**Kick-off: steerable sewer inspection crawler with a camera lift**

Contractors who survey trunk sewers need a tethered, wheeled camera crawler. It must steer round debris, and its camera height must change without pulling it out. We expect to build 150 a year.

**Where it works**
- Round pipe of 600 to 1,500 mm, with displaced joints that must not strand it on its belly.
- Crews must be able to fit small wheels on site later, for 300 mm pipe.
- Sewage, grit and surcharged pipes: IP68.
- It goes down a 600 mm manhole on end. Folded, it is at most 900 mm long, 420 mm wide and 50 kg.

**What it does**
- Pulls 200 N of tether at 8 m/min, and 100 N at 16 m/min.
- Puts the lens on the centre line of pipes up to 700 mm.
- Turns the view at least 125 degrees to either side of straight ahead, and round the pipe's axis without ever unwinding.
- Carries a 0.5 kg accessory on the back of the camera.
- Can be lowered by a handle without loading the camera lift. Allow for a snatch of twice its weight.
- Comes back when dead: the crew hauls on the tether with up to 900 N, from straight behind to straight up.

**What it connects to**
- Our console gives 60 V at the reel. The tether's supply loop has 4.8 ohms, and the crawler may draw 165 W.
- The tether's plug fits a 12-pin bayonet socket with an M24 x 1.5 panel thread.

**Cost and making**

This is a premium product. Cost matters, but a crawler lost in a sewer costs the customer more. We are a small-batch machine shop. There is money for one or two simple outside tools, none for die sets, and assembly is by hand at a bench.

The designer's answer:

**Grip, pull and turning**

The crawler can pull only what its weight lets it. At 45 kg it presses down with 441 N, so 200 N of tether needs a friction of 0.45. That makes mass useful up to the 50 kg limit. I make frame and side covers of brass, about 1.6 litres of it. In aluminium the crawler would be more than 9 kg lighter, and at a friction of 0.5 would pull about 175 N. Brass also cuts quickly and doesn't rust.

A steered axle needs room for its wheels to swing, and the width is limited. So each side gets its own drive, and the crawler steers by speed difference. Turning on the spot makes the tyres slip sideways and lengthwise at once. Each tyre's grip then lies along the 411 mm diagonal between the tyres, so 306/411 of it acts lengthwise: at a friction of 0.6, 0.74 x 0.6 x 220 N x 0.1335 m = 13 N m a side. Each drive gives 16 N m rated and 23 peak.

**Big tyres, and a pair of small wheels between them**

Four bought 4.10/3.50-4 tyres on a 306 mm wheelbase put the belly 97.5 mm above the floor. Only on a drop of well over 100 mm can a joint's edge reach it between the axles. Two 110 mm wheels on a middle axle line stand 19 mm below the belly and take that edge. They turn at axle speed, so they scrub when they touch. Whether they still carry the crawler over an edge belongs to the test on displaced joints.

All six axles end in the same 14 mm hexagon with an M8 centre screw, so small wheels fit everywhere. The lift's gear case is slanted to clear one on the rear axle.

**Two speeds from a motor that fits**

A drive motor is 94 mm long and the frame's core 85 mm wide, so the motors lie lengthwise. The bay under the camera's cradle is 27.6 mm high, which admits a 26 mm gearmotor: 150 rpm, 2.2 N m.

One ratio for both speeds fails. Geared 7:1 for the fast one, at 72% efficiency, two motors pull 2 x 2.2 x 7 x 0.72 / 0.1335 = 166 N. So a worm gives 7:1, and two gear pairs on the rear axle, 18:36 and 27:27, give 14:1 or 7:1. In low gear the rated 16 N m needs 1.6 N m from the motor.

A dog sleeve on each rear axle picks low, high or neither. One small motor moves both sleeves with a rigid yoke, so the two sides are always in the same gear. Its crank pushes with 2 N m / 6 mm = 330 N.

The worm has four starts, a lead angle of 18 degrees, so the wheels can turn it backwards. A single start, at 5 degrees, would lock, and a dead crawler would have to be dragged on its tyres. The price is that nothing but powered motors, or the tether, holds it on a slope. Whether the buyer's reel can hold it there when the power fails is still to be asked. Current from a haul goes to two brake resistors on the brass.

**Driving three axles from one**

The axles are 153 mm apart. A single idler between them would measure 108 mm across its pitch circle, in a body 72 mm high. Three idlers of 24 teeth fit, and an odd number keeps the direction.

Each large wheel overhangs its outer needle bearing by 82 mm. With 110 N on the wheel and bearings 18.2 mm apart, that bearing carries about 610 N against a static rating of 10.5 kN. The axles are 420 stainless, hardened because needles and seal lips run on them directly.

**Raising the camera and keeping it level**

A vertical slide with 196 mm of stroke would need several stages to fold into this body. A single arm would tip the camera by 78 degrees. Two pairs of parallel 200 mm arms keep it level, and folded, its tube lies in a cradle in the frame. Behind the rear cap only about 15 mm then stay free, so the accessory is screwed higher up, to four M4 holes in the back of the cable tower, and stands over the shifter's cover.

Camera, carrier, accessory and half the arms come to about 9 kg, so level arms need 9 x 9.81 x 0.2 = 18 N m. The lift motor gives 12 N m x 36/17 x 0.94, about 24 N m, and has a holding brake. A tempered stainless cross shaft drives both rear arms; the front pair idles.

**Seeing all round**

The camera tube carries a hollow spindle on two ball bearings, and an 18-way slip ring lets it turn without end. Gears of 17 and 33 teeth make 1.1 N m from a 0.6 N m motor. In the fork, a belt pans the head 140 degrees each way. A spring clutch slips at 0.4 N m, so a knock can't overload the motor, and a stop pin protects the wires. Sensors give both axes their zero. The drag of the seals is still to be measured.

**Handle and tether**

Pulling the wire loop swings two hooks under spools on the frame, so the hooks, and not the lift's gears, hold the camera down on the frame. The hooks slant, so they also press the camera down. Two rubber strips in the cradle, 4 mm thick, bear the tube: strips of 2 mm would leave it about 2 mm clear, and the gears would take the press. As the lift folds, its motor runs on a little after the tube has come to rest, so that the teeth stand free. Their backlash of 0.4 mm, at the sector's radius of 22.5 mm, is 3.6 mm at the end of the arms. I estimate 500 N on each latch pin, 21.9 mm outside its cheek. In the 12 mm shank that makes a bending stress of 64 MPa, or 128 in a snatch, against a yield of 205.

The tether's connector tips up 90 degrees on two hollow pins. Pulled straight back, 900 N puts 225 N on each of the tail's four M4 screws. Pulled straight up, 52 mm behind the joint, it puts about 380 N on the worst. The hardest pull lies between, at about 55 degrees: 460 N.

**Dry rooms and the wires between them**

Most static joints have O-rings or flat gaskets; axles and spindle have double-lip seals. Three valves allow a pressure test. The tether's supply cores pass through one hollow pin to an isolated 24 V converter on the frame's rear face, its signal cores through the other. At 165 W the tether's drop leaves about 40 V, above the converter's 36 V minimum.

A jumper leads from tail to lift. Two plugged leads loop on to the camera, so it comes off without opening a sealed room. Motors, bearings, worm wheels, belt, tyres, zoom camera and connectors are bought.

**What 150 a year allows**

Frame, covers and housings are milled from solid, shafts turned, gears hobbed and most of them case-hardened, flat plates cut. Two pieces justify simple tools: the camera's curved guards, investment-cast in stainless, and the small wheels' rubber treads, cured on their hubs.

**Putting it together and getting back in**

Each gearbox is built on its own plate, greased and slid in from the side. Motors, worms, idlers and covers follow, then shifter, boards, belly plate and tail. Lift and camera are built on the bench and added, wheels last. A wheel comes off by one screw; a side's gears are reached by taking off its wheels, latch post, rail screws and cover.

**Check against the brief**

- Pull and speed: with 1.6 N m from each motor, 240 N at 9 m/min and 120 N at 18 m/min at the tyres, by calculation. Low gear meets its target. High gear leaves only 20 N for the crawler's own rolling drag, so it is to be tested, as is grip in slime. If the drag is greater, the motors must give more of their rated 2.2 N m, and the worm drives and the 4 A fuse be checked for it.
- Steering: met at a friction of 0.6. At 0.8 a turn on the spot needs 17.5 N m a side, over the rated torque but under the peak, so on dry concrete such turns must be short.
- Size: about 800 mm long folded and 373 mm wide over the tyres' moulding whiskers. Met. With an accessory it stands about 310 mm high, a diagonal of 485 mm, so it passes the 600 mm manhole.
- Mass: 45 kg estimated; to be weighed.
- Pipe: the tyres fit 600 to 1,500 mm. The smallest is already 373 mm wide 65 mm above its invert, below the tyres' widest part. Met. Displaced joints are to be tested: the tow bridle hangs lower than the middle wheels, 42 mm above the floor, and may catch. A shorter one, or a way to stow it against the tail, must be drawn before release. In the largest pipe the lens reaches only about 380 mm above the invert, about half the height of the centre.
- Lens on centre: met up to about 780 mm pipe.
- Small wheels in 300 mm pipe: the metal outline fits, within 130 mm of the pipe's axis apart from the wheels; the camera's leads are to be tested. The tow bridle hangs lower than these wheels and must be unscrewed.
- View: 140 degrees each way and endless rotation. The range is met; whether the drives overcome their seals is to be tested.
- Accessory of 0.5 kg: met, by calculation, within a limited space. The lift's torque includes it. It may be 40 mm deep, reach 18 mm to the left of the centre and 38 to the right, and stand from 38 to 138 mm above the camera's axis. That is 224 cm3, enough at 2.2 g/cm3. Folded, it clears the shifter's cover by about 5 mm. The lift housing is 49 mm behind the cap, which leaves 9; on its way up over the housing's edge the accessory moves back 4 mm, which leaves 5. That the camera's leads stay off it is to be tested. With the camera raised, a tether hauled straight up leans on the accessory, about 5 degrees aside, and at 900 N presses on it with about 80 N, so its lower edge must be round.
- Handle: missed for now, and to be tested. The latch pins bear a snatch on estimated loads, but the level arms stay pinned to the frame and take a share of the lengthwise pull: they have about 0.06 mm of play and the hooks 0.15, so the arms tighten first. Their pivots need more play lengthwise than the hooks have. How much play, whether the hooks then still pass and catch their spools, which they clear by only 0.3 mm as the lift folds, and what it costs the raised camera in steadiness, has to be worked out.
- Hauling at 900 N: the tail's screws hold it at every angle, by calculation: the worst carries 460 N, and an M4 screw of even the softest A2 grade yields at about 1.8 kN. The bought socket and its plug are to be proof-tested.
- Supply: the M24 x 1.5 socket fits, and the voltage holds at 165 W. The controllers must cap the peaks; to be tested.
- IP68: to be tested.
- Cost: not costed; the milling, the bought parts and both tools have yet to be priced.

I haven't yet drawn the looser arm pivots, or the shorter or stowable tow bridle, into the model that follows, and I won't release it for building without them.

design.py (build123d, millimetres) builds the pieces and their assembly, and ends with product, the parts list, where each made piece names the folder of its shop programs. Its other words: bodies: what moves as one, the first standing still; joins: how the copies of a body hold; joints: a tree, each at 0 in the pose drawn; stops: copies that meet at the end of a range; loops: pins that close a linkage; couples: gears, screws, belts and cables; rolls: how it runs on the floor; cables: drawn only; order: each copy with the way it comes from, and how far; show: about six seconds of the product at work; along: threaded on before the wire is fixed; yearly: how many are made in a year; spec: the ratings, loads, sizes and flows of such a product; drives: what moves each axis; tools: tool points with their payload. Part 1 of 6:

FILE: design.py
"""Steerable six-wheel sewer crawler with a powered camera lift and a pan and rotate camera.

It looks toward -y; left and right are as seen from the front. Chassis pieces have their origin in the middle of the front axle,
camera and carrier pieces where the pan and rotate axes cross, and round pieces lie along z.
"""

import functools
import math

from build123d import *


def polar(radius, degrees, centre=(0, 0)):
    return centre[0] + radius * math.cos(math.radians(degrees)), centre[1] + radius * math.sin(math.radians(degrees))


def bearing_of(start, end):
    return math.degrees(math.atan2(end[1] - start[1], end[0] - start[0]))


def meshed(centre, teeth, phase, other, other_teeth):
    """The angle of a tooth on the gear at other, when the gear at centre has one at phase."""
    line = bearing_of(centre, other)
    return line + 180 + (180 + (line - phase) * teeth) / other_teeth


# Standard parts
PITCH = {2: 0.4, 2.5: 0.45, 3: 0.5, 4: 0.7, 5: 0.8, 6: 1, 8: 1.25}
CLEARANCE = {2: 2.4, 2.5: 2.9, 3: 3.4, 4: 4.5, 5: 5.5, 6: 6.6, 8: 9}
COUNTERBORE = {2.5: 5, 3: 6, 4: 8, 5: 10}
CAP_HEAD = {2: (3.8, 1.5), 2.5: (4.5, 2), 3: (5.5, 2.5), 4: (7, 3), 5: (8.5, 4)}  # ISO 4762: diameter, key
BUTTON_HEAD = {3: (5.7, 1.65, 2), 4: (7.6, 2.2, 2.5)}  # ISO 7380: diameter, height, key
SUNK_HEAD, SUNK_KEY = 2.24, {3: 2, 4: 2.5, 5: 3, 8: 5}  # ISO 10642: diameter in thread diameters
SET_KEY = {3: 1.5, 4: 2, 5: 2.5, 6: 3}  # ISO 4026
BEARINGS = {"30/8": (8, 22, 11, 12.5), "6801": (12, 21, 5, 14.9), "6804": (20, 32, 7, 23.8)}  # bore, outside, width, inner ring
INNER_NEEDLES, OUTER_NEEDLES, WORM_NEEDLES = (20, 26, 10), (22, 28, 10), (8, 12, 8)  # drawn cups HK2010, HK2210 and HK0808: shaft, outside, width
DOWEL_D, BUSH_BORE, BUSH_D = 7.94, 8, 10  # wrapped bushes 8 x 10 want a shaft under 8, so they run on 5/16 inch dowels
CORD, GROOVE_W, GROOVE_DEEP, GROOVE_OUT = 2, 2.6, 1.5, 2.5  # face seals: cord, its groove, and the groove's distance from the opening
SMALL_CORD, SMALL_GROOVE_W, SMALL_GROOVE_DEEP = 1.5, 2, 1.15  # seals on shafts
GASKET, GASKET_GAP = 0.5, 0.4
LEAD_IN, PLAY, HEX_PLAY, PILOT_PLAY, BACKLASH, END_PLAY = 0.4, 0.04, 0.06, 0.1, 0.1, 0.1
RING_RAMP, TUBE_RAMP, LIP_RAMP = 30, 20, 20  # degrees of the cones that lead O-rings into their bores, and shafts into lip seals
PRESS, CUP_PRESS, BUSH_PRESS, SOFT_PRESS = 0.02, 0.03, 0.05, 0.2  # interference of pins and ball bearings, of drawn cups in brass (R6), of bushes, and of rubber sleeves
GLAND_M, GLAND_PITCH, GLAND_THREAD, GLAND_L = 10, 1, 5, 14
VALVE_M, VALVE_THREAD, VALVE_L, VALVE_WASHER = 8, 13, 12, (8.2, 17, 1.5)
PANEL_M, PANEL_PITCH, PANEL_THREAD, JUMPER_PLUG_L = 16, 1.5, 7, 44  # an M12 panel socket, and its plug's end from the panel
BOOT_KNEE, BOOT_TAIL, BOOT_LEAN, TOWER_PLUG_L = (14, 12.5), 11, 25, 22  # a camera lead's moulded plugs: the angled one, and the straight one's end from the panel
XH_H, PH_H, PH_SMD_H, PICO_H = 9.8, 8, 8.6, 5.7  # JST XH, JST PH and Molex PicoBlade plugs over their board, when mated
PICO_PITCH, INLINE_L, INLINE_T = 1.25, 10, 3.8  # a mated in-line pair of PicoBlade plugs
BEND = 3.2  # a lead's least radius, in diameters

# Gearmotors: diameter, gearbox, motor, encoder, shaft diameter and length, pilot, bolt circle, thread
DRIVE_MOTOR = (26, 36, 50, 8, 6, 16, 12, 19, 2.5)
SMALL_MOTOR = (22, 25, 30, 5, 4, 15, 10, 17, 2.5)
SHIFT_MOTOR = (22, 33, 27, 5, 6, 14, 12, 17, 2.5)
LIFT_MOTOR = (36, 48, 30, 14, 10, 23, 22, 28, 3)

# Body
AXLE_Z, AXLE_PITCH = 133.5, 153
AXLES = [(k * AXLE_PITCH, 0) for k in range(3)]
REAR_AXLE = AXLES[2]
CORE_X, COVER_X, BOSS_X, BOSS_D, BODY_Z = 42.5, 58.5, 66.5, 45, 36
NOSE_Y, REAR_Y, BROW_R, CHIN_R, COVER_R = -42, 380, 7, 25, 6
CRADLE_R, CRADLE_END, CRADLE_FILLET, CRADLE_BEVEL = 38.1, 268, 9.5, 1
LINER_T, LINER_L, LINER_ARC, LINER_Y = 4, 76, 30, (8.5, 133)  # strips that bear the folded tube, clear of its band clamps
BAY_X, BAY_Y, BAY_TOP, BAY_R = 31, (0, 275), -5, 8.5  # motor and board bay
DUCT_X, DUCT_TOP, DUCT_RISE, DUCT_END, RISER_Y, RISER_D = 5, -26.5, 346, 365.5, 277.5, 7  # the harness's duct under the gearboxes, and the shift lead's way up
BELLY_Y, BELLY_T = (-12, 377), 3.42
BELLY_Z = BELLY_T - BODY_Z
BELLY_ROWS = (*[48 * k for k in range(8)], 366)  # the last row holds the plate down on the seal's rear run
BELLY_SCREWS = [(side * 37.7, y) for y in BELLY_ROWS for side in (-1, 1)]
COVER_SCREW_Z, COVER_SEAT_X, COVER_DEEP_SEAT_X = 28.5, 54, 52.5
COVER_ROWS = (30, 110, 200, 1.5 * AXLE_PITCH, 276, 360)
UPPER_SCREWS = [(y, COVER_SCREW_Z) for y in COVER_ROWS]
LOWER_SCREWS = [(-34.5, 0), *[(y, -COVER_SCREW_Z) for y in sorted((AXLE_PITCH / 2, *COVER_ROWS))], (371, 0)]
GREASE_PORT, GREASE_WELL = (52, 21), polar(20.5, 125)  # the well, where the port opens into the gear case

# Wheel train: three idlers between neighbouring axles
TRAIN_M, AXLE_TEETH, IDLER_TEETH, TRAIN_X, TRAIN_W, CASE_X = 1.5, 30, 24, 42.9, 7, 50.3
IDLERS = [(y + TRAIN_M * ((AXLE_TEETH + IDLER_TEETH) / 2 + k * IDLER_TEETH), 0) for y, _ in AXLES[:2] for k in range(3)]
IDLER_PIN_X, IDLER_PIN_L, IDLER_BUSH_L = 35.5, 19.05, 6
AXLE_D, AXLE_COLLAR, AXLE_HEX, HEX_D, HEX_X, AXLE_END = OUTER_NEEDLES[0], 34, 14, 15.8, 69.5, 81  # HEX_D: over the hexagon's corners
AXLE_CONE_D, HUB_X, HUB_RECESS_D = 19.6, 67, 22.5  # the cone that leads an axle into its seal (ISO 6194) lies in a recess of the wheel's hub
AXLE_SEAL, NEEDLES_SUNK = (AXLE_D, 32, 6), 0.2  # shaft, outside, width
INNER_BEARING_X, SEAL_X = CORE_X - NEEDLES_SUNK - INNER_NEEDLES[2], BOSS_X - AXLE_SEAL[2]

# Two-speed gearboxes on the rear axles: each is built on its plate, and slides into a greased room of its own
CHANGE_M, LOW_TEETH, LOW_PINION_TEETH, HIGH_TEETH = 1.25, 36, 18, 27
STACK_X, STACK_GAP, CHANGE_W = 17.5, 14, 6.5  # middle of each side's stack, room between its two gears, their width
STACK_END, CHANGE_CENTRES = STACK_GAP / 2 + CHANGE_W, CHANGE_M * HIGH_TEETH
JOURNAL_D, STUB_D, STUB_END, DOG_HEX, DOG_HEX_D, GEAR_RECESS, SNAP_RING, STUB_WASHER = 14, 10, 0.6, 12, 13.4, (17, 2), (13.5, 16.5, 1), (10.1, 16, 1)
THRUST_WASHER, COUNTER_PIN_L, COUNTER_BUSH_L = (8.1, 16, 1), 41.3, 10
WEB_X, GEARBOX_X = STACK_X - STACK_END - THRUST_WASHER[2] - END_PLAY, STACK_X + STACK_END + THRUST_WASHER[2] + END_PLAY
GEAR_ROOM, GEAR_WINDOW, WEB_HOLE_D = (24.5, 20.3), (26, 22), 20  # radii about the axle and the countershaft
WORM_Z, WORM_D, WORM_STARTS, WORM_L, WORM_SHAFT, WORM_NECK_Y, WORM_FRONT, WORM_BORE = -18.5, 15, 4, 20, 11.5, 314, 266, 19
WORM_PITCH = math.pi * CHANGE_M
WORM_LEAD, WORMS = WORM_STARTS * WORM_PITCH, [(side * STACK_X, WORM_Z) for side in (-1, 1)]
THRUST_Y, WORM_WASHER = 356, (4.3, 12, 1)  # the shoulder at the thrust bearing's front face
RETAINER_M, RETAINER_PITCH, RETAINER_THREAD, RETAINER_SUNK, RETAINER_KEY, RETAINER_BORE = 24, 1, 7, 0.5, 10, (18, 5)
RETAINER_TAPPED = RETAINER_SUNK + RETAINER_THREAD + 1.5 * RETAINER_PITCH
RETAINER_DRILLED, WORM_BORE_END = RETAINER_TAPPED + 1.6 * RETAINER_PITCH, WORM_NECK_Y - 2
WHEEL_TEETH, WHEEL_D, WHEEL_W, WHEEL_HUB_D = 28, 38.5, 11, 19
WORM_CENTRES = (WORM_D + CHANGE_M * WHEEL_TEETH) / 2
COUNTER_AT = math.degrees(math.asin((WORM_Z + WORM_CENTRES) / CHANGE_CENTRES))
COUNTER = polar(CHANGE_CENTRES, COUNTER_AT, REAR_AXLE)
DOG_D, DOG_W, DOG_GROOVE_D, DOG_GROOVE_W, PEG_D, PEG_H, PEG_R, PEG_CHAMFER, PEG_ARC, PEG_SLOTS, SHIFT = 28, 7, 21, 3, 4, 2.8, 11.5, 0.5, 14, 6, 3.3
MOTOR_Y, BLOCK_T, BLOCK_SCREW_X, DRIVE_SEAT = 245, 8, 27, 5.3
BLOCK_SCREWS = [(side * BLOCK_SCREW_X, MOTOR_Y + BLOCK_T / 2) for side in (-1, 1)]
COUPLING_Y, COUPLING_D, COUPLING_L, COUPLING_SCREWS = 253.5, 17, 20, (4, 16)

# Shifter: a crank slides a yoke, with a fork for each dog sleeve, on two rails
SHIFT_Z, SHIFT_THROW, SHIFT_DISC_D, SHIFT_DISC_T, SHIFT_JOURNAL, SHIFT_PIN, SHIFT_PIN_OUT = 52.5, 6, 20, 6, 10, (4, 10), 4.7
SHIFT_ANGLE = math.degrees(math.asin(SHIFT / SHIFT_THROW))
SHIFT_MOTOR_Y, BRACKET_WALL, BRACKET_T, BRACKET_X, BRACKET_Y, BRACKET_LEG = 304.5, 8, 4, 17.3, (276, 335), 7.8
SHIFT_DISC_Y = SHIFT_MOTOR_Y - BRACKET_WALL - 0.2 - SHIFT_DISC_T
BRACKET_SCREWS, BRACKET_DOWELS = [(side * x, y) for x, y in ((13.4, 279.9), (14, 330)) for side in (-1, 1)], [(-6, 329), (6, 329)]
KEEL_X, KEEL_Y, KEEL_Z, SHIFT_RAIL, SHIFT_RAILS, RAIL_PLAY = 10.8, (294.5, 320.5), 26, (5, 45), [(299, 30.5), (316, 30.5)], 0.03
TINE_T, TINE_R, TINE_END, THROAT_Z, TINE_ROOT = DOG_GROOVE_W - 2 * END_PLAY, (DOG_GROOVE_D / 2 + 0.2, 13.5), -8, 5, 15
YOKE_Y, YOKE_TOP, YOKE_LUG, YOKE_SLOT_Z = (285, 321), BODY_Z - 0.4, (5.5, 5, 50.5), 44  # the lug: half width, thickness, top
YOKE_ROOM = (-25.5, 25.5, YOKE_Y[0] - 1, YOKE_Y[1] + 3)

# Shift cover, the hump behind the cradle
HUMP_X, HUMP_Y, HUMP_TOP, HUMP_WALL = (-21, 30), (268.5, REAR_Y), 70, 3.5
HUMP_FLANGE_X, HUMP_FLANGE_T, HUMP_R, HUMP_FOOT_R, HUMP_SPOT_D = 39.5, 3, (3, 10), 6.35, 7
HUMP_SCREWS = [(side * 35.5, y) for y in (283, 324, 365) for side in (-1, 1)]

# Boards
BOARD, POWER_BOARD, BOARD_T, BOARD_EDGE = (52, 36), (52, 56), 1.6, 4
BOARD_HOLES, POWER_HOLES = ([(i * (w / 2 - BOARD_EDGE), k * (h / 2 - BOARD_EDGE)) for i in (-1, 1) for k in (-1, 1)] for w, h in (BOARD, POWER_BOARD))
BAY_BOARDS, STANDOFF_H, STANDOFF_STUD, HEAT_PAD = (31, 80, 119), 6, 4.5, (30, 18, 6.5)
BUS_PLUG, SWITCH_PLUG, MOTOR_PLUGS = (-21.5, 0), (21.5, 0), [(0, -13.5), (0, 13.5)]  # on a motor board
FEED_PLUGS, LAMP_PADS = [(0, -16.3), (0, -23.5), (0, 23.5)], (-4.2, 5.5)  # on the power board and on a lamp board
RESISTOR, RESISTOR_TAB, RESISTOR_SCREWS = (15.5, 10.2, 4.5), (6, 1.3), [(-22, 144), (22, 144)]  # TO-220, on the bay's roof
BRICK, BRICK_Z, BRICK_HOLES = (57.9, 36.8, 12.7), 9.5, [(i * 23.6, k * 13.1) for i in (-1, 1) for k in (-1, 1)]  # quarter brick, on the body's rear face
TAIL_BOARD, TAIL_BOARD_Z = (57, 44), 5.5
TAIL_HOLES = [(x, y + BRICK_Z - TAIL_BOARD_Z) for x, y in BRICK_HOLES]
BRICK_ROW, BRICK_PITCH = 25.4, 3.81  # its pins, to the DOSA standard
BRICK_PINS = [((side * BRICK_ROW, BRICK_Z - TAIL_BOARD_Z + k * BRICK_PITCH), 1.8 if side < 0 and abs(k) == 2 else 1.3) for side, row in ((1, (2, 0, -2)), (-1, range(-2, 3))) for k in row]  # place and hole, from pin 1 on
TETHER_PLUGS, SIGNAL_PLUG, RAIL_PLUG = [(15.2, -15.2 + 9.7 * k) for k in range(3)], (-20.6, 4), (-7.5, -16.5)  # on the tail board
BAY_PLUGS, HOOD_PLUGS = ([(-7.5, -8.8 + 6.4 * k) for k in rows] for rows in ((0, 1), (2, 3, 4)))  # camera and lift; lift, camera and video
HEAD_BOARD, HEAD_HOLES, HEAD_SPACER = (30, 30), [(-11.5, 0), (11.5, 0)], (2.2, 4, 3)
NECK_PLUG, ZOOM_PLUG, LAMP_PLUGS = (0, -11.2), (0, 11.2), [(-11.2, 7.8), (11.2, 7.8)]  # on the head board
HOLES_OF_BOARDS = [POWER_HOLES, BOARD_HOLES, BOARD_HOLES, BOARD_HOLES]
BAY_POSTS = [(x, y + at) for at, holes in zip(BAY_BOARDS, HOLES_OF_BOARDS) for x, y in holes]

# Wheels
TYRE_X, TYRE_PITCHES, BEAD_D, BEAD_X = 137.5, 13, 101.6, 33
CARCASS = [(63.5, BEAD_X), (72, 41.5), (86, 44.5), (98, 42), (110, 36), (119.5, 27), (125.7, 14), (127, 0)]  # radius, half width
LUGS = [(0, 133.2, 0, 28, 0), (23, 127.3, 24, 28, 0.5), (35.5, 117.5, 50, 15, 0), (42.5, 102.5, 72, 15, 0.5)]  # distance from the tyre's middle, radius, lean, length, part of a pitch
TREAD_PHASE = {-1: 187.1, 1: 183.6}
RIM_T, RIM_BOLT_R, RIM_PILOT, VALVE_Z = 2, 31, 36, 12
RIM_BOLTS, CLAMP_BOLTS = ([polar(RIM_BOLT_R, start + 90 * k) for k in range(4)] for start in (45, 0))
CLAMP_SQUARE, NUT_ROOM = 6.6, (13, 9)  # the bolts that hold a rim's halves together have their nuts inside the wheel spacer
SPACER_D, SPACER_NECK, SPACER_CONE_X, SPACER_BORE, HUB_END = 82.5, 37, 90.3, 28, 82
SPACER_END, WHEEL_WASHER_D, WHEEL_WASHER_T = TYRE_X - RIM_T, 25, 5
HUB_D, HUB_RIB_D, HUB_RIB_X = 58, 70, (69, 73)
TREAD_D, TREAD_SMALL_D, TREAD_X, TREAD_GROOVES = 110, 83, (63, 67, 77.5), 16

# Tail and tip-up connector
TAIL_END, TAIL_ROOM, TAIL_ROOM_DEEP = REAR_Y + 76, (-30, 30, -29.5, 29), 30
TAIL_SCREWS, TAIL_SEAT_Y = [(x, z) for x in (-37.3, 37.3) for z in (-23, 23)], REAR_Y + 34
TAIL_DOWELS, LEAD_HOLE, LEAD_HOLE_D, LEAD_X, LEAD_WAY_D = [(-37.3, 11), (37.3, 11)], (0, -24.5), 10, 25, 9
HINGE_Y, SHELL_D, SHELL_L, SHELL_FLAT, HINGE_D, TIP_UP = REAR_Y + 52, 38, 108, 16, 16, 90
SHELL_FLAT_L, SLOT_FLOOR = 44.5, -SHELL_D / 2 - 0.1
HINGE_FLANGE_D, HINGE_FLANGE_T, HINGE_SCREW_R, HINGE_RINGS, HINGE_TIP = 31, 3, 11.5, (12.3, 18.1, 38), 9
HINGE_SCREWS = [(HINGE_Y + side * HINGE_SCREW_R, 0) for side in (-1, 1)]
HINGE_OUTER_D, HINGE_STEP = 17, 20.4  # the bore is wider at the lead's way, so that the inner O-rings pass it untouched
SOCKET_M, SOCKET_PITCH, SOCKET_THREAD = 24, 1.5, 12
HOOD_Y, HOOD_X, HOOD_TOP, HOOD_R = (REAR_Y + 2, REAR_Y + 28), 39.5, 58, 20
HOOD_MID = sum(HOOD_Y) / 2
HOOD_SCREWS, HOOD_SEAT = [(-35, HOOD_MID), (35, HOOD_MID)], 46.5
JUMPER, HOOD_VALVE, HOOD_WAY, HOOD_WAY_D = (-27.5, 47), (23, 45), (-14, HOOD_MID), 13  # in the hood's rear face, and from the hood down into the tail
BRIDLE, BRIDLE_THREAD = (0, REAR_Y + 62), 10

# Latch posts
POST_X, POST_T, SPOOL, SPOOL_D, SPOOL_END = 63, 6.35, (78, 55), 9, 74
POST_SCREWS = [(SPOOL[0] + side * 8, COVER_SCREW_Z) for side in (-1, 1)]

# Lift
ARM_L, LIFT_ANGLE, FRONT_PIVOT, REAR_PIVOT = 200, 78, (165, 60.5), (325, 92.5)
ARM_X, ARM_T, ARM_W, TONGUE_T, TONGUE_L, PIN_D = 46, 9.8, 19, 6.3, 14, 8
REAR_ARM_W, REAR_HUB_R, CRANK_X, CRANK_AT = 24, 19, (54.1, 63.4), (108, 123)
RAIL_X, RAIL_W, RAIL_Y, RAIL_TOP, RAIL_POST_TOP = ARM_X + TONGUE_T / 2, 17.5, (152, 365), 45, 56.5
CLEVIS_Z = FRONT_PIVOT[1] - ARM_W / 2 - 1.5
RAIL_STEP, RAIL_SCREWS, RAIL_SEAT, BOX_SCREWS, BOX_SEAT = 252, (186, 215, 262, 293), 39.5, (311, 355), 44
BOX_X, BOX_Y, BOX_TOP, ARCH_TOP, ARCH_R = 53, (303, 395), 115.5, 71, (4, 13)
BOX_ROOM, BOX_FLOOR = (-32, 36, 337, 380), 79
UNDERCUT_D, UNDERCUT_X, UNDERCUT_Z = 40, -25, (96, 108)  # opens the room, in front of the motor, to the pocket behind the three sockets
BOX_PLUGS = [(-10, z) for z in (87, 101, 111.2)]  # in-line plugs for the lift, the camera's feed and its video
LID, LID_T, LID_BEVEL = (-37, 48.5, 306, 392), 6, 0.8
LID_SCREWS = [(x, y) for x in (-29, 40.5) for y in (310.5, 387.5)]
PLATE_X, PLATE_T, GEAR_COVER_END = 64.5, 4.76, 83.3
GEAR_CASE, GEAR_CASE_R = (298, 395, 43, 116), 8
WHEEL_ROOM_R, WHEEL_ROOM_AT = TREAD_D / 2 + 2.5, 71  # the case's lower front edge slants, to clear a small wheel on the rear axle
LIFT_M, LIFT_TEETH, LIFT_IDLER_TEETH, LIFT_PINION_TEETH, LIFT_GEAR_X, LIFT_GEAR_W, LIFT_CASE_X = 1.25, 36, 28, 17, 69.9, 8.5, 78.7
SECTOR_ARC, SECTOR_HUB_D, SECTOR_AT, SECTOR_ROOM = 110, 24, 150, 20
LIFT_PINION = (REAR_PIVOT[0] + 44, REAR_PIVOT[1])
_reach, _near, _far = LIFT_PINION[0] - REAR_PIVOT[0], LIFT_M * (LIFT_TEETH + LIFT_IDLER_TEETH) / 2, LIFT_M * (LIFT_IDLER_TEETH + LIFT_PINION_TEETH) / 2
LIFT_IDLER = polar(_near, -math.degrees(math.acos((_reach**2 + _near**2 - _far**2) / (2 * _reach * _near))), REAR_PIVOT)
LIFT_D, LIFT_NECK, LIFT_HEX, LIFT_BORE, LIFT_BUSH_D, LIFT_BUSH_L, NECK_BUSH_D, LIFT_RINGS = 17, 13.96, 12, 17.1, 19, 9, 17, (-40.5, 40.5, 66.7)
LIFT_CENTRE_HOLE, LIFT_PIN_L, LIFT_IDLER_BUSH_L, CASE_SEATS_X = 3.5, 25.4, 8, 81.9
LIFT_MOTOR_X, PINION_X, PINION_JOURNAL, PINION_BUSH_D, PINION_BUSH_L, LIFT_KEY = 57.5, 60.3, 16, 18, (8, 3), (3, 23)  # the pinion has a bush on each side
TOP_STOP, TOP_STOP_R, OVERTRAVEL = (6, 16), 22, 2  # a dowel, in a blind hole, that the sector meets so many degrees past the top
KEYWAY = (3, 6.4)  # width, and height from the axis, for a key DIN 6885 3 x 3
PAD, PLATE_SCREWS = (347, BOX_Y[1], RAIL_POST_TOP, BOX_TOP), [(351.5, 78), (388, 64)]
GEAR_COVER_SCREWS, GEAR_COVER_SEAT = [(305, 109), (305, 68.5), (331.5, 59.5), (388, 50)], 77  # into the plate
PAD_SCREWS = [(352.5, 110), (388, 109), (388, 77)]  # through cover and plate into the housing
BOX_SOCKETS, BOX_VALVE, VALVE_WAY_D = [(-45, 361), (-45, 377)], (-28, 80), 4
BOX_PLUG = (-42.5, LIFT_PINION[1])  # in the housing's rear face
TAB, TAB_T = (-43, -12.5, ARCH_TOP, 89), 3.04

# Carrier and latch
TOP_PIVOT = (145.5, 23.6)
REAR_TOP_PIVOT = tuple(t + r - f for t, r, f in zip(TOP_PIVOT, REAR_PIVOT, FRONT_PIVOT))
FRONT_TOP = polar(ARM_L, 180 - LIFT_ANGLE, FRONT_PIVOT)
CAMERA_Y, CAMERA_Z = FRONT_TOP[0] - TOP_PIVOT[0], FRONT_TOP[1] - TOP_PIVOT[1]
CHEEK_X, CHEEK_T, CHEEK_TOP = ARM_X - 1, 9.53, 50.5
PIVOT_D, PIVOT_BUSH_D, PIVOT_SUNK, PIVOT_L, PIVOT_HEAD = 10, 12, 3, 12, (14, 3.5)  # the arms' upper pivots are let into the cheeks
SADDLE_Y, SADDLE_T, SADDLE_TONGUE, SADDLE_R, SADDLE_SCREWS = (165, 289), 14, 15, 38.5, (27, 39)
LATCH_PIVOT, LEVER_X, LEVER_T, LATCH_PIN_D = (238, 42), 64.5, 4.76, 9
LATCH_COLLAR_D, LATCH_WASHER = 14, (5.3, 15, 1.2)
LATCH_SHANK_D, LATCH_SCREW_L = 12, 10  # each latch pin is pressed through its cheek, H7/r6, and tapped for its washer's screw
_spool = (SPOOL[0] - FRONT_PIVOT[0] + ARM_L + TOP_PIVOT[0], SPOOL[1] - FRONT_PIVOT[1] + TOP_PIVOT[1])
HOOK_R, HOOK_AT, LATCH_SWING = math.dist(LATCH_PIVOT, _spool), bearing_of(LATCH_PIVOT, _spool), 42
FINGER_W, FINGER_GAP, FINGER_NOSE = 7, 0.3, 14  # at rest the hook's finger only just lets the spool pass
BAR_X, BAR_Y, BAR_H, BAR_END_Z, ROPE_PLATE_T = 55, (150, 170), 17, 55, 6.35
ROPE_D, ROPE_X, ROPE_Z, ROPE_SCREW_X, ROPE_WASHER = 4.8, 48, CHEEK_TOP + BAR_H / 2, 37.5, (5.3, 10, 1)
BAR_SCREWS = [(BAR_Y[0] + 5, BAR_END_Z), (BAR_Y[1] - 5, BAR_END_Z)]

# Camera head
HEAD_R, HEAD_Z, FACE_Y, LENS_Y, LENS_X, LENS_R = 55, 31.5, -14, -38, 23, 5
HEAD_ROOM, HEAD_ROOM_END, ZOOM, ZOOM_Y, ZOOM_SEAT, ZOOM_SEAL = (-17, 17, -19, 19), 43, 30, (-28, 24), 26, (3.6, 7.5, 1)
WINDOW_D, WINDOW_RIM, GLASS_D, GLASS_T, GLASS_Y = 28, 33.5, 30, 3, -34.5
LENS_SCREWS, LENS_SEAT, ZOOM_SCREW_Y = [(x, z) for x in (-9.5, 9.5) for z in (-26.5, 26.5)], -34.5, -21
BEZEL_R, BEZEL_T, LAMP_D, LAMP_X, LAMP_Z, OPTIC_D, OPTIC_T = 52, 8, 19, 36.7, 12.6, 21, 6
OPTIC_FOOT, OPTIC_CUP = (8, 10.4), (4.5, 3)  # the collimator's cone, at the board and at the bezel, and its cup over the LED
BEZEL_X, BEZEL_BEVEL = LENS_X + 0.3, 1.2
BEZEL_SCREWS = [(33.7, -27.7), (44.7, 0), (33.7, 27.7)]
LAMP_RELIEF, LAMP_RELIEF_DEEP = (29.5, 34, 2, 9), 2.5  # under the soldered leads
LAMP_BOARD, LAMP_BOARD_X, LAMP_POCKET, LAMP_WAY, LAMP_WAY_D, LAMP_WAY_L = (12, 37), 35.8, 4, (34, FACE_Y + 1.5, 5.5), 5.5, 28
TRUNNION_SCREW_Z, TRUNNION_FLAT, TRUNNION_BORE = 27, 0.7, 6
TRUNNION_FOOT, TRUNNION_STEP = 10.5, 24.3  # the foot is thinner, so that its O-ring passes the set screw's hole untouched

# Fork
FORK_X, FORK_Y, FORK_Z, FORK_CORNER, PRONG_X, PRONG_Z, PRONG_Y = 34.5, (57, 118), 45, 10, 27.5, 32.5, -21
GUARD_R, GUARD_TIP, GUARD_NOSE_Z, GUARD_SEAT, GUARD_BROW_R, GUARD_HEEL_R = 55.5, -50, 34, 46.7, 55, 30
GUARD_SCREWS = [(side * 22.5, y) for y in (5, 50, 95) for side in (-1, 1)]
BELT_ROOM_R, BELT_ROOM_END, BELT_FLOOR, BELT_ROOF = 14, 90, 41, 50.5
BELT_PITCH, BELT_W, PAN_TEETH, PAN_MOTOR_TEETH, PULLEY_Z, PULLEY_H = 2, 6, 36, 16, 42.2, 7.2
PAN_MOTOR_Y, PAN_MOTOR_Z, WIRE_BORE_Y, PAN_RANGE = 73.7, 34, 93.5, 140
FORK_VALVE = (78, -14)
GUARD_PLUGS = [(-4, 48), (8, 52)]  # in-line plugs for the head and the pan sensor
DISC_SPRING, CLUTCH_GAP, CLUTCH_WASHER = (6.2, 12.5, 0.5, 0.85), 0.6, (4.3, 9, 0.8)  # DIN 2093 B 12.5: bore, outside, thickness, free height
STOP_PIN, STOP_Y, STOP_LUG_R, STOP_Z, COLLAR_D = (3, 8), 14, 13.6, (41.8, 44), 14.5  # the pan stop
PAN_HOME, PAN_SENSOR_L, PAN_SENSOR_DEEP, MAGNET_L = (8, 29), 7, 6, 4  # zero of the pan: a Hall switch in the lower prong and a magnet in the head
PAN_SENSOR_Z = PAN_SENSOR_DEEP - PAN_SENSOR_L - BELT_FLOOR

# Camera tube
TUBE_D, TUBE_WALL, TUBE_BORE, TUBE_Y, NOSE_FRONT = 69.85, 2, 66.4, (125, 408), 119
TUBE_MOUTH, TUBE_MOUTH_L = 67.4, 9.5  # wider at the screw holes, so that the O-rings pass them untouched
TUBE_SCREW_Y, TUBE_RING_Y, TUBE_SEAT_L, CAP_FLOOR = (131, 402), (141, 394.5), 23, 424.5
SPINDLE_FLANGE_D, SPINDLE_FLANGE_T, SPINDLE_SEAL_D, SPINDLE_HEX, SPINDLE_TIP, SPINDLE_BORE = 50, 7, 25, 17, 16, 10
SPINDLE_SCREWS, NOSE_BEARINGS, NOSE_TAIL_D, NOSE_SEAL = [polar(19, 45 + 90 * k) for k in range(4)], (129, 176), 60, (SPINDLE_SEAL_D, 35, 7)
SPINDLE_CONE_D, SPINDLE_WAIST, BEARING_SPACER = 22.5, 19.6, (20.1, 23.5)  # the cone leads the spindle into its seal (ISO 6194); the front bearing slides over the waist
NOSE_BACK = NOSE_BEARINGS[1] + BEARINGS["6804"][2]
ROTATE_M, ROTATE_TEETH, ROTATE_PINION_TEETH, ROTATE_Y, ROTATE_W = 0.8, 33, 17, NOSE_BACK + 1.5, 5.5
ROTATE_MOTOR = (0, -ROTATE_M * (ROTATE_TEETH + ROTATE_PINION_TEETH) / 2)
CHASSIS_Y, CHASSIS_T, CHASSIS_POSTS, SLIP_SCREWS = NOSE_BACK + 12, 4, [polar(25, 90 + 120 * k) for k in range(3)], [(-10, 0), (10, 0)]
HOME, HOME_D, HOME_HOLE, HOME_SENSOR_Y, MAGNET_Y = (21.5, 0), 4, 4.1, (122, 152), (111.8, 115.8)  # zero of the rotate axis
HOME_WAY_D, HOME_WAY_Y = 6, 148
CAP_D, CAP_Y, CAP_FLAT, TOWER_X, TOWER_TOP, TOWER_BORE_Y = 72, (390, 434), 30, 19.5, 78, 419
CAP_PLUGS = (-6, 6)  # in-line plugs for the tower's two sockets
ACCESSORY_Z, ACCESSORY_SCREWS = 54, [(x, z) for x in (-6, 6) for z in (42, 66)]  # in the tower's rear face
TOWER_BORE_D, TOWER_SCREWS, TOWER_SEAT, TOWER_SOCKETS = 12, [(-14, 428.5), (14, 428.5)], 58, [(TOWER_BORE_Y - 1, 54), (TOWER_BORE_Y - 1, 69)]

# ---------------------------------------------------------------- features that many pieces share

TURN = {"+X": (0, 90, 0), "-X": (0, -90, 0), "+Y": (-90, 0, 0), "-Y": (90, 0, 0), "+Z": (0, 0, 0), "-Z": (180, 0, 0)}


def on(way, level, *points):
    """Places on a face that looks along way, at that level; a point gives the two other coordinates."""
    k = "XYZ".index(way[1])
    return [Location((*p[:k], level, *p[k:]), TURN[way]) for p in points]


def both(x, *points):
    """The same places on the left side, then on the right."""
    return on("-X", -x, *points) + on("+X", x, *points)


def across(way, x, centre, phase=0):
    """A round piece along x, with its own x axis at the angle phase from +y."""
    return Plane((x, *centre), (0, *polar(1, phase)), (way, 0, 0)).location


def around(diameter, level):
    """Three places round a piece that lies along z."""
    return [Rot(0, 0, 30 + 120 * k) * Location((diameter / 2, 0, level), TURN["+X"]) for k in range(3)]


def section(*corners):
    """Half section of a round piece from corners (diameter, z) or (diameter, z, chamfer)."""
    points, outline = [Vector(c[0] / 2, 0, c[1]) for c in corners], []
    for k, (corner, point) in enumerate(zip(corners, points)):
        ends = (points[k - 1], points[(k + 1) % len(points)])
        outline += [point + (end - point).normalized() * corner[2] for end in ends] if len(corner) > 2 else [point]
    return Face(Wire.make_polygon(outline))


def cutter(*corners):
    return Solid.revolve(section((0, corners[0][1]), *corners), 360, Axis.Z)


def hole(d, depth, point=False):
    return cutter((d, 0), (d, -depth), (0, -depth - 0.3 * d * point))


def seat(d, depth, through=False):
    """A bored or reamed hole with its lead-in."""
    far = [(d, LEAD_IN - depth), (d + 2 * LEAD_IN, -depth)] if through else [(d, -depth)]
    return cutter((d + 2 * LEAD_IN, 0), (d, -LEAD_IN), *far, (0, -depth))


def ramp(wide, narrow, degrees=RING_RAMP):
    """The length of a cone between two bores."""
    return (wide - narrow) / 2 / math.tan(math.radians(degrees))


def ring_bore(d, depth, wider=1.2):
    """A bore whose mouth leads an O-ring in."""
    return cutter((d + wider, 0), (d, -ramp(d + wider, d)), (d, -depth), (0, -depth))


def centre_hole(depth):
    """For the lathe's tailstock, 60 degrees."""
    return cutter((2 * depth * math.tan(math.radians(30)), 0), (0, -depth))


def bearing_seat(size):
    """N7, for a ball bearing's outer ring."""
    return seat(BEARINGS[size][1] - PRESS, BEARINGS[size][2])


def tapped(d, engaged, pitch=None):
    """A blind tapped hole for a screw that enters so far."""
    pitch = pitch or PITCH[d]
    core, thread = round(d - pitch + 0.001, 2 if d < 3 else 1), engaged + 1.5 * pitch
    drilled = thread + 1.5 * pitch + 0.1
    return cutter((d, 0), (d, -thread), (core, -thread), (core, -drilled), (0, -drilled - 0.3 * core))


def port(d, thread, depth):
    """A way through a wall, with a thread of 1 mm pitch at its mouth."""
    return cutter((d, 0), (d, -thread), (d - 1, -thread), (d - 1, -depth), (0, -depth - 0.3 * (d - 1)))


def valve_port(thread, depth):
    """With a recess for the valve's O-ring."""
    return port(VALVE_M, thread, depth) + hole(VALVE_M + 2 * SMALL_GROOVE_W, SMALL_GROOVE_DEEP)


def counterbored(d, grip, above):
    """A cap screw's hole, from the face that its head bears on."""
    return cutter((COUNTERBORE[d], above), (COUNTERBORE[d], 0), (CLEARANCE[d], 0), (CLEARANCE[d], -grip), (0, -grip))


def countersunk(d, grip):
    return cutter((SUNK_HEAD * d, 0), (CLEARANCE[d], (CLEARANCE[d] - SUNK_HEAD * d) / 2), (CLEARANCE[d], -grip), (0, -grip))


def drill(tool, places):
    with Locations(*places):
        add(tool, mode=Mode.SUBTRACT)


def patch(u0, u1, v0, v1, radius=0):
    """A rectangle between two pairs of coordinates."""
    with BuildSketch() as flat:
        with Locations(((u0 + u1) / 2, (v0 + v1) / 2)):
            RectangleRounded(u1 - u0, v1 - v0, radius) if radius else Rectangle(u1 - u0, v1 - v0)
    return flat.sketch


def disc(d, centre=(0, 0)):
    with BuildSketch() as flat:
        with Locations(centre):
            Circle(d / 2)
    return flat.sketch


def hexagon(flats, round_d=0):
    """A hexagon with a corner on x; with round_d, what lies between it and that circle."""
    with BuildSketch() as flat:
        if round_d:
            Circle(round_d / 2)
        RegularPolygon(flats / 2, 6, major_radius=False, mode=Mode.SUBTRACT if round_d else Mode.ADD)
    return flat.sketch


def square_to(axis, level):
    return {"X": Plane.YZ.offset(level), "Y": Plane.XZ.offset(-level), "Z": Plane.XY.offset(level)}[axis].location


def prism(sketch, axis, start, end, mode=Mode.ADD):
    """Extrudes a sketch of the two other coordinates along an axis, from start to end."""
    extrude(square_to(axis, start) * sketch, abs(end - start), dir=Vector(*[(end - start) * (axis == a) for a in "XYZ"]).normalized(), mode=mode)


def seal_line(opening, out=GROOVE_OUT):
    return opening.face().outer_wire().offset_2d(out)


def groove(opening):
    """The O-ring groove round an opening."""
    return Face(seal_line(opening, GROOVE_OUT + GROOVE_W / 2), [seal_line(opening, GROOVE_OUT - GROOVE_W / 2)])


def ring_groove(d, z, deep=SMALL_GROOVE_DEEP, wide=SMALL_GROOVE_W):
    """Corners of a groove in a shaft, for section()."""
    return [(d, z - wide / 2), (d - 2 * deep, z - wide / 2), (d - 2 * deep, z + wide / 2), (d, z + wide / 2)]


@functools.cache
def teeth(module, count, helix=0):
    """An involute gear's outline, 20 degrees, with a tooth on x."""
    stretch = 1 / math.cos(math.radians(helix))
    pitch_r, pressure = module * stretch * count / 2, math.atan(math.tan(math.radians(20)) * stretch)
    base, tip, root = pitch_r * math.cos(pressure), pitch_r + module, pitch_r - 1.25 * module

    def flank(radius, side):
        roll = math.acos(base / max(radius, base))
        half = math.pi / (2 * count) - BACKLASH / (2 * pitch_r) + math.tan(pressure) - pressure - math.tan(roll) + roll
        return polar(radius, side * math.degrees(half))

    start = max(base, root)
    with BuildSketch() as outline:
        with BuildLine():
            for side in (-1, 1):
                Polyline((root / 2, 0), flank(root - 0.2, side), flank(start, side))
                ThreePointArc(flank(start, side), flank((start + tip) / 2, side), flank(tip, side))
            ThreePointArc(flank(tip, -1), (tip, 0), flank(tip, 1))
        tooth = make_face(mode=Mode.PRIVATE)
        Circle(root)
        with PolarLocations(0, count):
            add(tooth)
    return outline.sketch


def motor_screws(motor, centre=(0, 0), angles=(0, 180)):
    return [polar(motor[7] / 2, a, centre) for a in angles]


# ---------------------------------------------------------------- body


def side_outline():
    with BuildSketch() as outline:
        add(patch(NOSE_Y, REAR_Y, -BODY_Z, BODY_Z))
        chin, brow = outline.vertices().group_by(Axis.X)[0].sort_by(Axis.Y)
        fillet(chin, CHIN_R)
        fillet(outline.vertices().sort_by_distance(brow)[0], BROW_R)
    return outline.sketch


def gear_room(radii, axle=REAR_AXLE, counter=COUNTER):
    """Two circles, about a drive axle and its countershaft, blended."""
    with BuildSketch() as room:
        add([disc(2 * radii[0], axle), disc(2 * radii[1], counter)])
        fillet([v for v in room.vertices() if abs(math.dist((v.X, v.Y), axle) - radii[0]) < 0.01], 8)
    return room.sketch


def train_room(window=False):
    """Room for a side's gears; the cover's seal also takes in the gearbox's window."""
    wide, narrow = TRAIN_M * (AXLE_TEETH / 2 + 2), TRAIN_M * (IDLER_TEETH / 2 + 2)
    with BuildSketch() as room:
        add([disc(2 * wide, axle) for axle in AXLES[:2]] + [gear_room(GEAR_WINDOW) if window else disc(2 * wide, REAR_AXLE)])
        add(patch(0, REAR_AXLE[0], -narrow, narrow))
        fillet([v for v in room.vertices() if abs(abs(v.Y) - narrow) < 0.01 and v.X < REAR_AXLE[0]], 8)
    return room.sketch


def cover_opening():
    return train_room(window=True)


def bay_opening():
    """The bay and the duct, as the belly plate's seal goes round them."""
    return patch(-BAY_X, BAY_X, BAY_Y[0], DUCT_END, BAY_R)


def hump_opening():
    return patch(-27, 27, HUMP_Y[0] + 5.5, HUMP_Y[1] - 5.5, 5)


LEAD_SLEEVE_L, HINGE_SLEEVE_L = REAR_Y - DUCT_END + 3, HINGE_Y - REAR_Y - TAIL_ROOM_DEEP - 4.5  # the latter reaches through the hinge pin's window


def worm_bore():
    """From the rear face: the retainer's thread, the thrust bearing's seat and shoulder, the worm's room, and the needle cup's seat."""
    seat_d, cup_d, core, thread = BEARINGS["30/8"][1], WORM_NEEDLES[1] - CUP_PRESS, RETAINER_M - RETAINER_PITCH, RETAINER_TAPPED
    drilled, shoulder, room, end = RETAINER_DRILLED, REAR_Y - THRUST_Y, REAR_Y - WORM_BORE_END, REAR_Y - BAY_Y[1] + 1
    return cutter((RETAINER_M, 0), (RETAINER_M, -thread), (core, -thread), (core, -drilled), (seat_d, -drilled - 0.3 * (core - seat_d)), (seat_d, -shoulder), (WORM_BORE, -shoulder),
                  (WORM_BORE, -room), (cup_d, -room - 0.3 * (WORM_BORE - cup_d)), (cup_d, -end), (0, -end))

def make_body():
    with BuildPart() as cradle:
        prism(disc(2 * CRADLE_R, (0, BODY_Z)), "Y", NOSE_Y - 1, CRADLE_END)
        fillet(cradle.edges().group_by(Axis.Y)[-1], CRADLE_FILLET)
    with BuildPart() as body:
        prism(side_outline(), "X", -CORE_X, CORE_X)
        add(cradle.part, mode=Mode.SUBTRACT)
        drill(cutter((2 * (CRADLE_R + CRADLE_BEVEL), 0), (2 * (CRADLE_R - 1), -CRADLE_BEVEL - 1), (0, -CRADLE_BEVEL - 1)), on("-Y", NOSE_Y, (0, BODY_Z)))
        prism(patch(-CORE_X, CORE_X, *BELLY_Y), "Z", -BODY_Z, BELLY_Z, Mode.SUBTRACT)
        prism(patch(-BAY_X, BAY_X, *BAY_Y, BAY_R), "Z", BELLY_Z, BAY_TOP, Mode.SUBTRACT)
        for start, end, top in ((BAY_Y[1] - 10, DUCT_END, DUCT_TOP), (BAY_Y[1] - 10, RISER_Y + RISER_D / 2 + 0.2, BAY_TOP), (DUCT_RISE, DUCT_END, LEAD_HOLE[1] + LEAD_HOLE_D / 2)):
            prism(patch(-DUCT_X, DUCT_X, start, end, DUCT_X - 0.1), "Z", BELLY_Z, top, Mode.SUBTRACT)
        drill(hole(RISER_D, BODY_Z - BAY_TOP), on("+Z", BODY_Z, (0, RISER_Y)))
        for side in (-1, 1):
            prism(gear_room(GEAR_WINDOW), "X", side * CORE_X, side * GEARBOX_X, Mode.SUBTRACT)
            prism(gear_room(GEAR_ROOM), "X", side * GEARBOX_X, side * WEB_X, Mode.SUBTRACT)
        prism(patch(*YOKE_ROOM, 5), "Z", TINE_ROOT, BODY_Z, Mode.SUBTRACT)
        drill(hole(WEB_HOLE_D, 2 * WEB_X), on("+X", WEB_X, REAR_AXLE))
        drill(hole(DOWEL_D + PRESS, 2 * WEB_X), on("+X", WEB_X, COUNTER))  # steadies both countershafts' pins
        prism(groove(bay_opening()), "Z", BELLY_Z, BELLY_Z + GROOVE_DEEP, Mode.SUBTRACT)
        prism(groove(hump_opening()), "Z", BODY_Z - GROOVE_DEEP, BODY_Z, Mode.SUBTRACT)
        drill(seat(INNER_NEEDLES[1] - CUP_PRESS, CORE_X - INNER_BEARING_X), both(CORE_X, *AXLES[:2]))
        drill(seat(DOWEL_D - PRESS, CORE_X - IDLER_PIN_X), both(CORE_X, *IDLERS))
        drill(hole(7.8, 0.6), both(IDLER_PIN_X, *IDLERS))  # room under the reamer
        drill(tapped(4, 6), both(CORE_X, *LOWER_SCREWS, *[s for s in UPPER_SCREWS if s[0] > CRADLE_END]))
        drill(hole(4, 10), both(CORE_X, *[s for s in UPPER_SCREWS if s[0] < CRADLE_END], *POST_SCREWS))  # tapped through into the cradle
        drill(tapped(3, 6.6), on("-Z", BELLY_Z, *BELLY_SCREWS))
        drill(tapped(3, STANDOFF_STUD), on("-Z", BAY_TOP, *BAY_POSTS))
        drill(tapped(3, 6.6), on("-Z", BAY_TOP, *BLOCK_SCREWS))
        drill(tapped(3, 5), on("+Z", BODY_Z, *HUMP_SCREWS))
        drill(tapped(3, 6), on("+Z", BODY_Z, *BRACKET_SCREWS))
        drill(hole(4 - PRESS, 6, point=True), on("+Z", BODY_Z, *BRACKET_DOWELS))
        drill(tapped(3, 6 - RESISTOR_TAB[1]), on("-Z", BAY_TOP, *RESISTOR_SCREWS))
        drill(worm_bore(), on("+Y", REAR_Y, *WORMS))
        drill(tapped(3, 5.7), on("+Y", REAR_Y, *[(x, BRICK_Z + z) for x, z in BRICK_HOLES]))
        drill(hole(LEAD_HOLE_D, LEAD_SLEEVE_L, point=True), on("+Y", REAR_Y, LEAD_HOLE))
        drill(tapped(4, 6), on("+Y", REAR_Y, *TAIL_SCREWS))
        drill(hole(4 - PRESS, 6, point=True), on("+Y", REAR_Y, *TAIL_DOWELS))
    return body.part


def make_right_cover():
    with BuildPart() as cover:
        prism(side_outline(), "X", CORE_X, COVER_X)
        fillet(cover.faces().sort_by(Axis.X)[-1].edges().sort_by(Axis.Y)[:-1], COVER_R)
        for axle in AXLES:
            prism(disc(BOSS_D, axle), "X", COVER_X, BOSS_X)
        fillet(cover.edges().group_by(Axis.X)[-1], 2)
        prism(train_room(), "X", CORE_X, CASE_X, Mode.SUBTRACT)
        prism(groove(cover_opening()), "X", CORE_X, CORE_X + GROOVE_DEEP, Mode.SUBTRACT)
        drill(seat(OUTER_NEEDLES[1] - CUP_PRESS, SEAL_X - CASE_X), on("-X", CASE_X, *AXLES))
        drill(seat(*AXLE_SEAL[1:]), on("+X", BOSS_X, *AXLES))  # lip seal 22 x 32 x 6
        drill(seat(DOWEL_D + PLAY, IDLER_PIN_X + IDLER_PIN_L + 0.5 - CASE_X), on("-X", CASE_X, *IDLERS))  # a slip fit, so that the cover goes onto all six pins, and comes off
        drill(hole(9, 3), on("-X", CASE_X, GREASE_WELL))
        drill(counterbored(4, COVER_SEAT_X - CORE_X, 6), on("+X", COVER_SEAT_X, *UPPER_SCREWS))
        drill(counterbored(4, COVER_DEEP_SEAT_X - CORE_X, 6), on("+X", COVER_DEEP_SEAT_X, *LOWER_SCREWS))
        drill(hole(CLEARANCE[4], COVER_X - CORE_X), on("+X", COVER_X, *POST_SCREWS))
        drill(tapped(5, 6.5), on("+Z", BODY_Z, *[(RAIL_X, y) for y in RAIL_SCREWS]))
        drill(port(6, 9, 32), on("-Y", NOSE_Y, GREASE_PORT))  # M6 grease port
    return cover.part


def make_left_cover():
    return mirror(make_right_cover(), Plane.YZ)


def make_belly_plate():
    with BuildPart() as plate:
        prism(patch(0.2 - CORE_X, CORE_X - 0.2, BELLY_Y[0] + 0.3, BELLY_Y[1] - 0.3), "Z", -BODY_Z, BELLY_Z)
        drill(countersunk(3, BELLY_T), on("-Z", -BODY_Z, *BELLY_SCREWS))
    return plate.part


def make_shift_cover():
    deck = BODY_Z + HUMP_FLANGE_T
    with BuildSketch() as front:
        add(patch(-HUMP_FLANGE_X, HUMP_FLANGE_X, BODY_Z, deck))
        add(patch(*HUMP_X, deck, HUMP_TOP))
        for corner, radius in (((HUMP_X[0], HUMP_TOP), HUMP_R[0]), ((HUMP_X[1], HUMP_TOP), HUMP_R[1]), *[((x, deck), HUMP_FOOT_R) for x in HUMP_X]):
            fillet(front.vertices().sort_by_distance((*corner, 0))[0], radius)
    with BuildPart() as cover:
        prism(front.sketch, "Y", *HUMP_Y)
        prism(patch(HUMP_X[0] + 3, HUMP_X[1] - 5, HUMP_Y[0] + 5.5, HUMP_Y[1] - 5.5, 6.5), "Z", BODY_Z, HUMP_TOP - HUMP_WALL, Mode.SUBTRACT)
        drill(hole(HUMP_SPOT_D, HUMP_FOOT_R), on("+Z", deck + HUMP_FOOT_R, *HUMP_SCREWS))  # spot faces in the foot's fillet
        drill(countersunk(3, HUMP_FLANGE_T), on("+Z", deck, *HUMP_SCREWS))
    return cover.part


def make_liner():
    with BuildSketch() as strip:
        Circle(CRADLE_R)
        Circle(CRADLE_R - LINER_T, mode=Mode.SUBTRACT)
        Polygon((0, 0), *[polar(2 * CRADLE_R, k * LINER_ARC / 2 - 90) for k in (-1, 0, 1)], align=None, mode=Mode.INTERSECT)
    with BuildPart() as liner:
        prism(strip.sketch, "Y", 0, LINER_L)
    return liner.part


def make_latch_post():
    with BuildSketch() as outline:
        add(patch(SPOOL[0] - 14, SPOOL[0] + 14, 22, BODY_Z + 4))
        add(patch(SPOOL[0] - 7.5, SPOOL[0] + 7.5, BODY_Z, SPOOL[1]))
        add(disc(15, SPOOL))
        fillet([v for v in outline.vertices() if v.Y < SPOOL[1] - 1], 3.2)
    with BuildPart() as post:
        prism(outline.sketch, "X", POST_X - POST_T, POST_X)
        prism(patch(0, AXLE_PITCH, 0, BODY_Z + 0.3), "X", 0, COVER_X, Mode.SUBTRACT)
        drill(countersunk(4, POST_T), on("+X", POST_X, *POST_SCREWS))
        drill(hole(4, POST_T), on("+X", POST_X, SPOOL))
    return post.part


def make_latch_spool():
    length, sunk = SPOOL_END - POST_X, SUNK_HEAD * 4
    with BuildPart() as spool:
        revolve(section((4.5, 0), (SPOOL_D, 0, 0.3), (SPOOL_D, length - 3), (12, length - 3, 0.3), (12, length, 0.4), (sunk, length), (4.5, length - (sunk - 4.5) / 2)), Axis.Z)
    return spool.part


# ---------------------------------------------------------------- wheel train and gearbox


def axle_from(*inner_end):
    """An axle with its gear, from its inner end outward; z is the distance from the robot's middle.

    Its collar takes the side thrust. The needles run on it, and at its 54 HRC keep three quarters of their rating: 1.4 kN at the tyre, twelve times the wheel's load."""
    inner, outer = CORE_X + END_PLAY, CASE_X - END_PLAY
    with BuildPart() as axle:
        revolve(section(*inner_end, (INNER_NEEDLES[0], inner), (AXLE_COLLAR, inner), (AXLE_COLLAR + 1, TRAIN_X), (AXLE_COLLAR + 1, TRAIN_X + TRAIN_W), (AXLE_COLLAR, outer),
                        (AXLE_D, outer), (AXLE_D, HEX_X - ramp(AXLE_D, AXLE_CONE_D, LIP_RAMP)), (AXLE_CONE_D, HEX_X), (HEX_D, HEX_X), (HEX_D, AXLE_END, 1), (0, AXLE_END)), Axis.Z)
        prism(teeth(TRAIN_M, AXLE_TEETH), "Z", TRAIN_X, TRAIN_X + TRAIN_W)
        prism(hexagon(AXLE_HEX - HEX_PLAY, 2 * AXLE_D), "Z", HEX_X, AXLE_END, Mode.SUBTRACT)
        drill(tapped(8, 11), on("+Z", AXLE_END, (0, 0)))
    return axle.part


def make_axle():
    return axle_from((0, INNER_BEARING_X + 0.5), (INNER_NEEDLES[0], INNER_BEARING_X + 0.5, 0.5))


DOG_ROOM = (STACK_X - STACK_GAP / 2, STACK_X + STACK_GAP / 2)
STUB_WASHER_X, SNAP_RING_X = STACK_X - STACK_END - END_PLAY - STUB_WASHER[2], DOG_ROOM[1] + GEAR_RECESS[1] - END_PLAY - SNAP_RING[2]


def make_drive_axle():
    """The outer change gear turns between a shoulder and a snap ring, the inner one on the pilot bush, between its flange and a washer."""
    (inner, outer), stub, journal, shoulder = DOG_ROOM, STUB_D - PLAY, JOURNAL_D - PLAY, STACK_X + STACK_END + END_PLAY
    with BuildPart() as axle:
        add(axle_from((0, STUB_END), (stub, STUB_END, 0.4), *ring_groove(stub, STUB_WASHER_X - 0.55, 0.18, 1.1), (stub, inner), (DOG_HEX_D, inner, 0.5), (DOG_HEX_D, outer), (journal, outer),
                      *ring_groove(journal, SNAP_RING_X + 0.55, (journal - SNAP_RING[0]) / 2, 1.1), (journal, shoulder), (INNER_NEEDLES[0], shoulder, 0.5)))
        prism(hexagon(DOG_HEX - HEX_PLAY, 2 * AXLE_D), "Z", inner, outer, Mode.SUBTRACT)
    return axle.part


def make_gearbox_plate():
    """Carries a drive axle, at its origin, and a countershaft; the side cover holds it in its window."""
    thick, counter = CORE_X - GEARBOX_X, (CHANGE_CENTRES, 0)
    with BuildPart() as plate:
        prism(Face(seal_line(gear_room(GEAR_WINDOW, (0, 0), counter), -PLAY / 2)), "Z", 0, thick)
        drill(seat(INNER_NEEDLES[1] - CUP_PRESS, thick), on("+Z", thick, (0, 0)))
        drill(seat(DOWEL_D - PRESS, thick), on("+Z", thick, counter))
    return plate.part


def plain_gear(module, count, width, bore=0, flats=0):
    with BuildPart() as gear:
        prism(teeth(module, count), "Z", 0, width)
        if bore:
            drill(seat(bore, width, through=True), on("+Z", width, (0, 0)))
        else:
            prism(hexagon(flats), "Z", 0, width, Mode.SUBTRACT)
    return gear.part


def make_idler():
    return plain_gear(TRAIN_M, IDLER_TEETH, TRAIN_W, bore=BUSH_D)


def free_gear(count):
    """A change gear with six slots for the dog sleeve's three pegs."""
    with BuildSketch() as slots:
        for k in range(PEG_SLOTS):
            SlotArc(Edge.make_circle(PEG_R, start_angle=360 * k / PEG_SLOTS - PEG_ARC / 2, end_angle=360 * k / PEG_SLOTS + PEG_ARC / 2), PEG_D + 0.3)
    with BuildPart() as gear:
        prism(teeth(CHANGE_M, count), "Z", 0, CHANGE_W)
        drill(seat(JOURNAL_D, CHANGE_W), on("-Z", 0, (0, 0)))
        drill(hole(*GEAR_RECESS), on("+Z", CHANGE_W, (0, 0)))
        prism(slots.sketch, "Z", CHANGE_W - PEG_H, CHANGE_W, Mode.SUBTRACT)
    return gear.part


def make_low_gear():
    return free_gear(LOW_TEETH)


def make_high_gear():
    return free_gear(HIGH_TEETH)


def make_dog_sleeve():
    with BuildPart() as sleeve:
        revolve(section((0, -DOG_W / 2), (DOG_D, -DOG_W / 2, 0.3), *ring_groove(DOG_D, 0, (DOG_D - DOG_GROOVE_D) / 2, DOG_GROOVE_W), (DOG_D, DOG_W / 2, 0.3), (0, DOG_W / 2)), Axis.Z)
        for side in (-1, 1):
            with BuildSketch(Plane.XY.offset(side * DOG_W / 2)):
                with PolarLocations(PEG_R, 3):
                    Circle(PEG_D / 2)
            extrude(amount=side * PEG_H)
        ends = sleeve.edges().group_by(Axis.Z)
        chamfer(ends[0] + ends[-1], PEG_CHAMFER)
        prism(hexagon(DOG_HEX + HEX_PLAY), "Z", -DOG_W, DOG_W, Mode.SUBTRACT)
    return sleeve.part


def make_pilot_bush():
    """Carries a drive axle's inner change gear; z is the distance from the robot's middle."""
    d, flange_d, start, end = JOURNAL_D - PLAY, GEAR_RECESS[0] - 0.5, STUB_WASHER_X + STUB_WASHER[2], DOG_ROOM[0]
    flange = end - GEAR_RECESS[1] + END_PLAY
    with BuildPart() as bush:
        revolve(section((STUB_D, start), (d, start, 0.4), (d, flange), (flange_d, flange), (flange_d, end), (STUB_D, end, 0.4)), Axis.Z)
    return bush.part


def make_low_pinion():
    """The countershaft: the worm wheel and the high pinion sit on its hexagon."""
    length = 2 * STACK_END
    with BuildPart() as pinion:
        revolve(section((0, 0), (HEX_D, 0), (HEX_D, length, 1), (0, length)), Axis.Z)
        prism(teeth(CHANGE_M, LOW_PINION_TEETH), "Z", 0, CHANGE_W)
        prism(hexagon(AXLE_HEX - HEX_PLAY, 2 * AXLE_D), "Z", CHANGE_W, length, Mode.SUBTRACT)
        drill(seat(BUSH_D, length, through=True), on("+Z", length, (0, 0)))
    return pinion.part


def make_high_pinion():
    return plain_gear(CHANGE_M, HIGH_TEETH, CHANGE_W, flats=AXLE_HEX)


WORM_TIP_D, WORM_ROOT_D, WORM_ROOT_W, WORM_CENTRE_HOLE = WORM_D + 2 * CHANGE_M, WORM_D - 2.5 * CHANGE_M, 0.92, 1.8
WORM_FLANK, WORM_END = math.tan(math.radians(20)), THRUST_Y + BEARINGS["30/8"][2] - 0.3
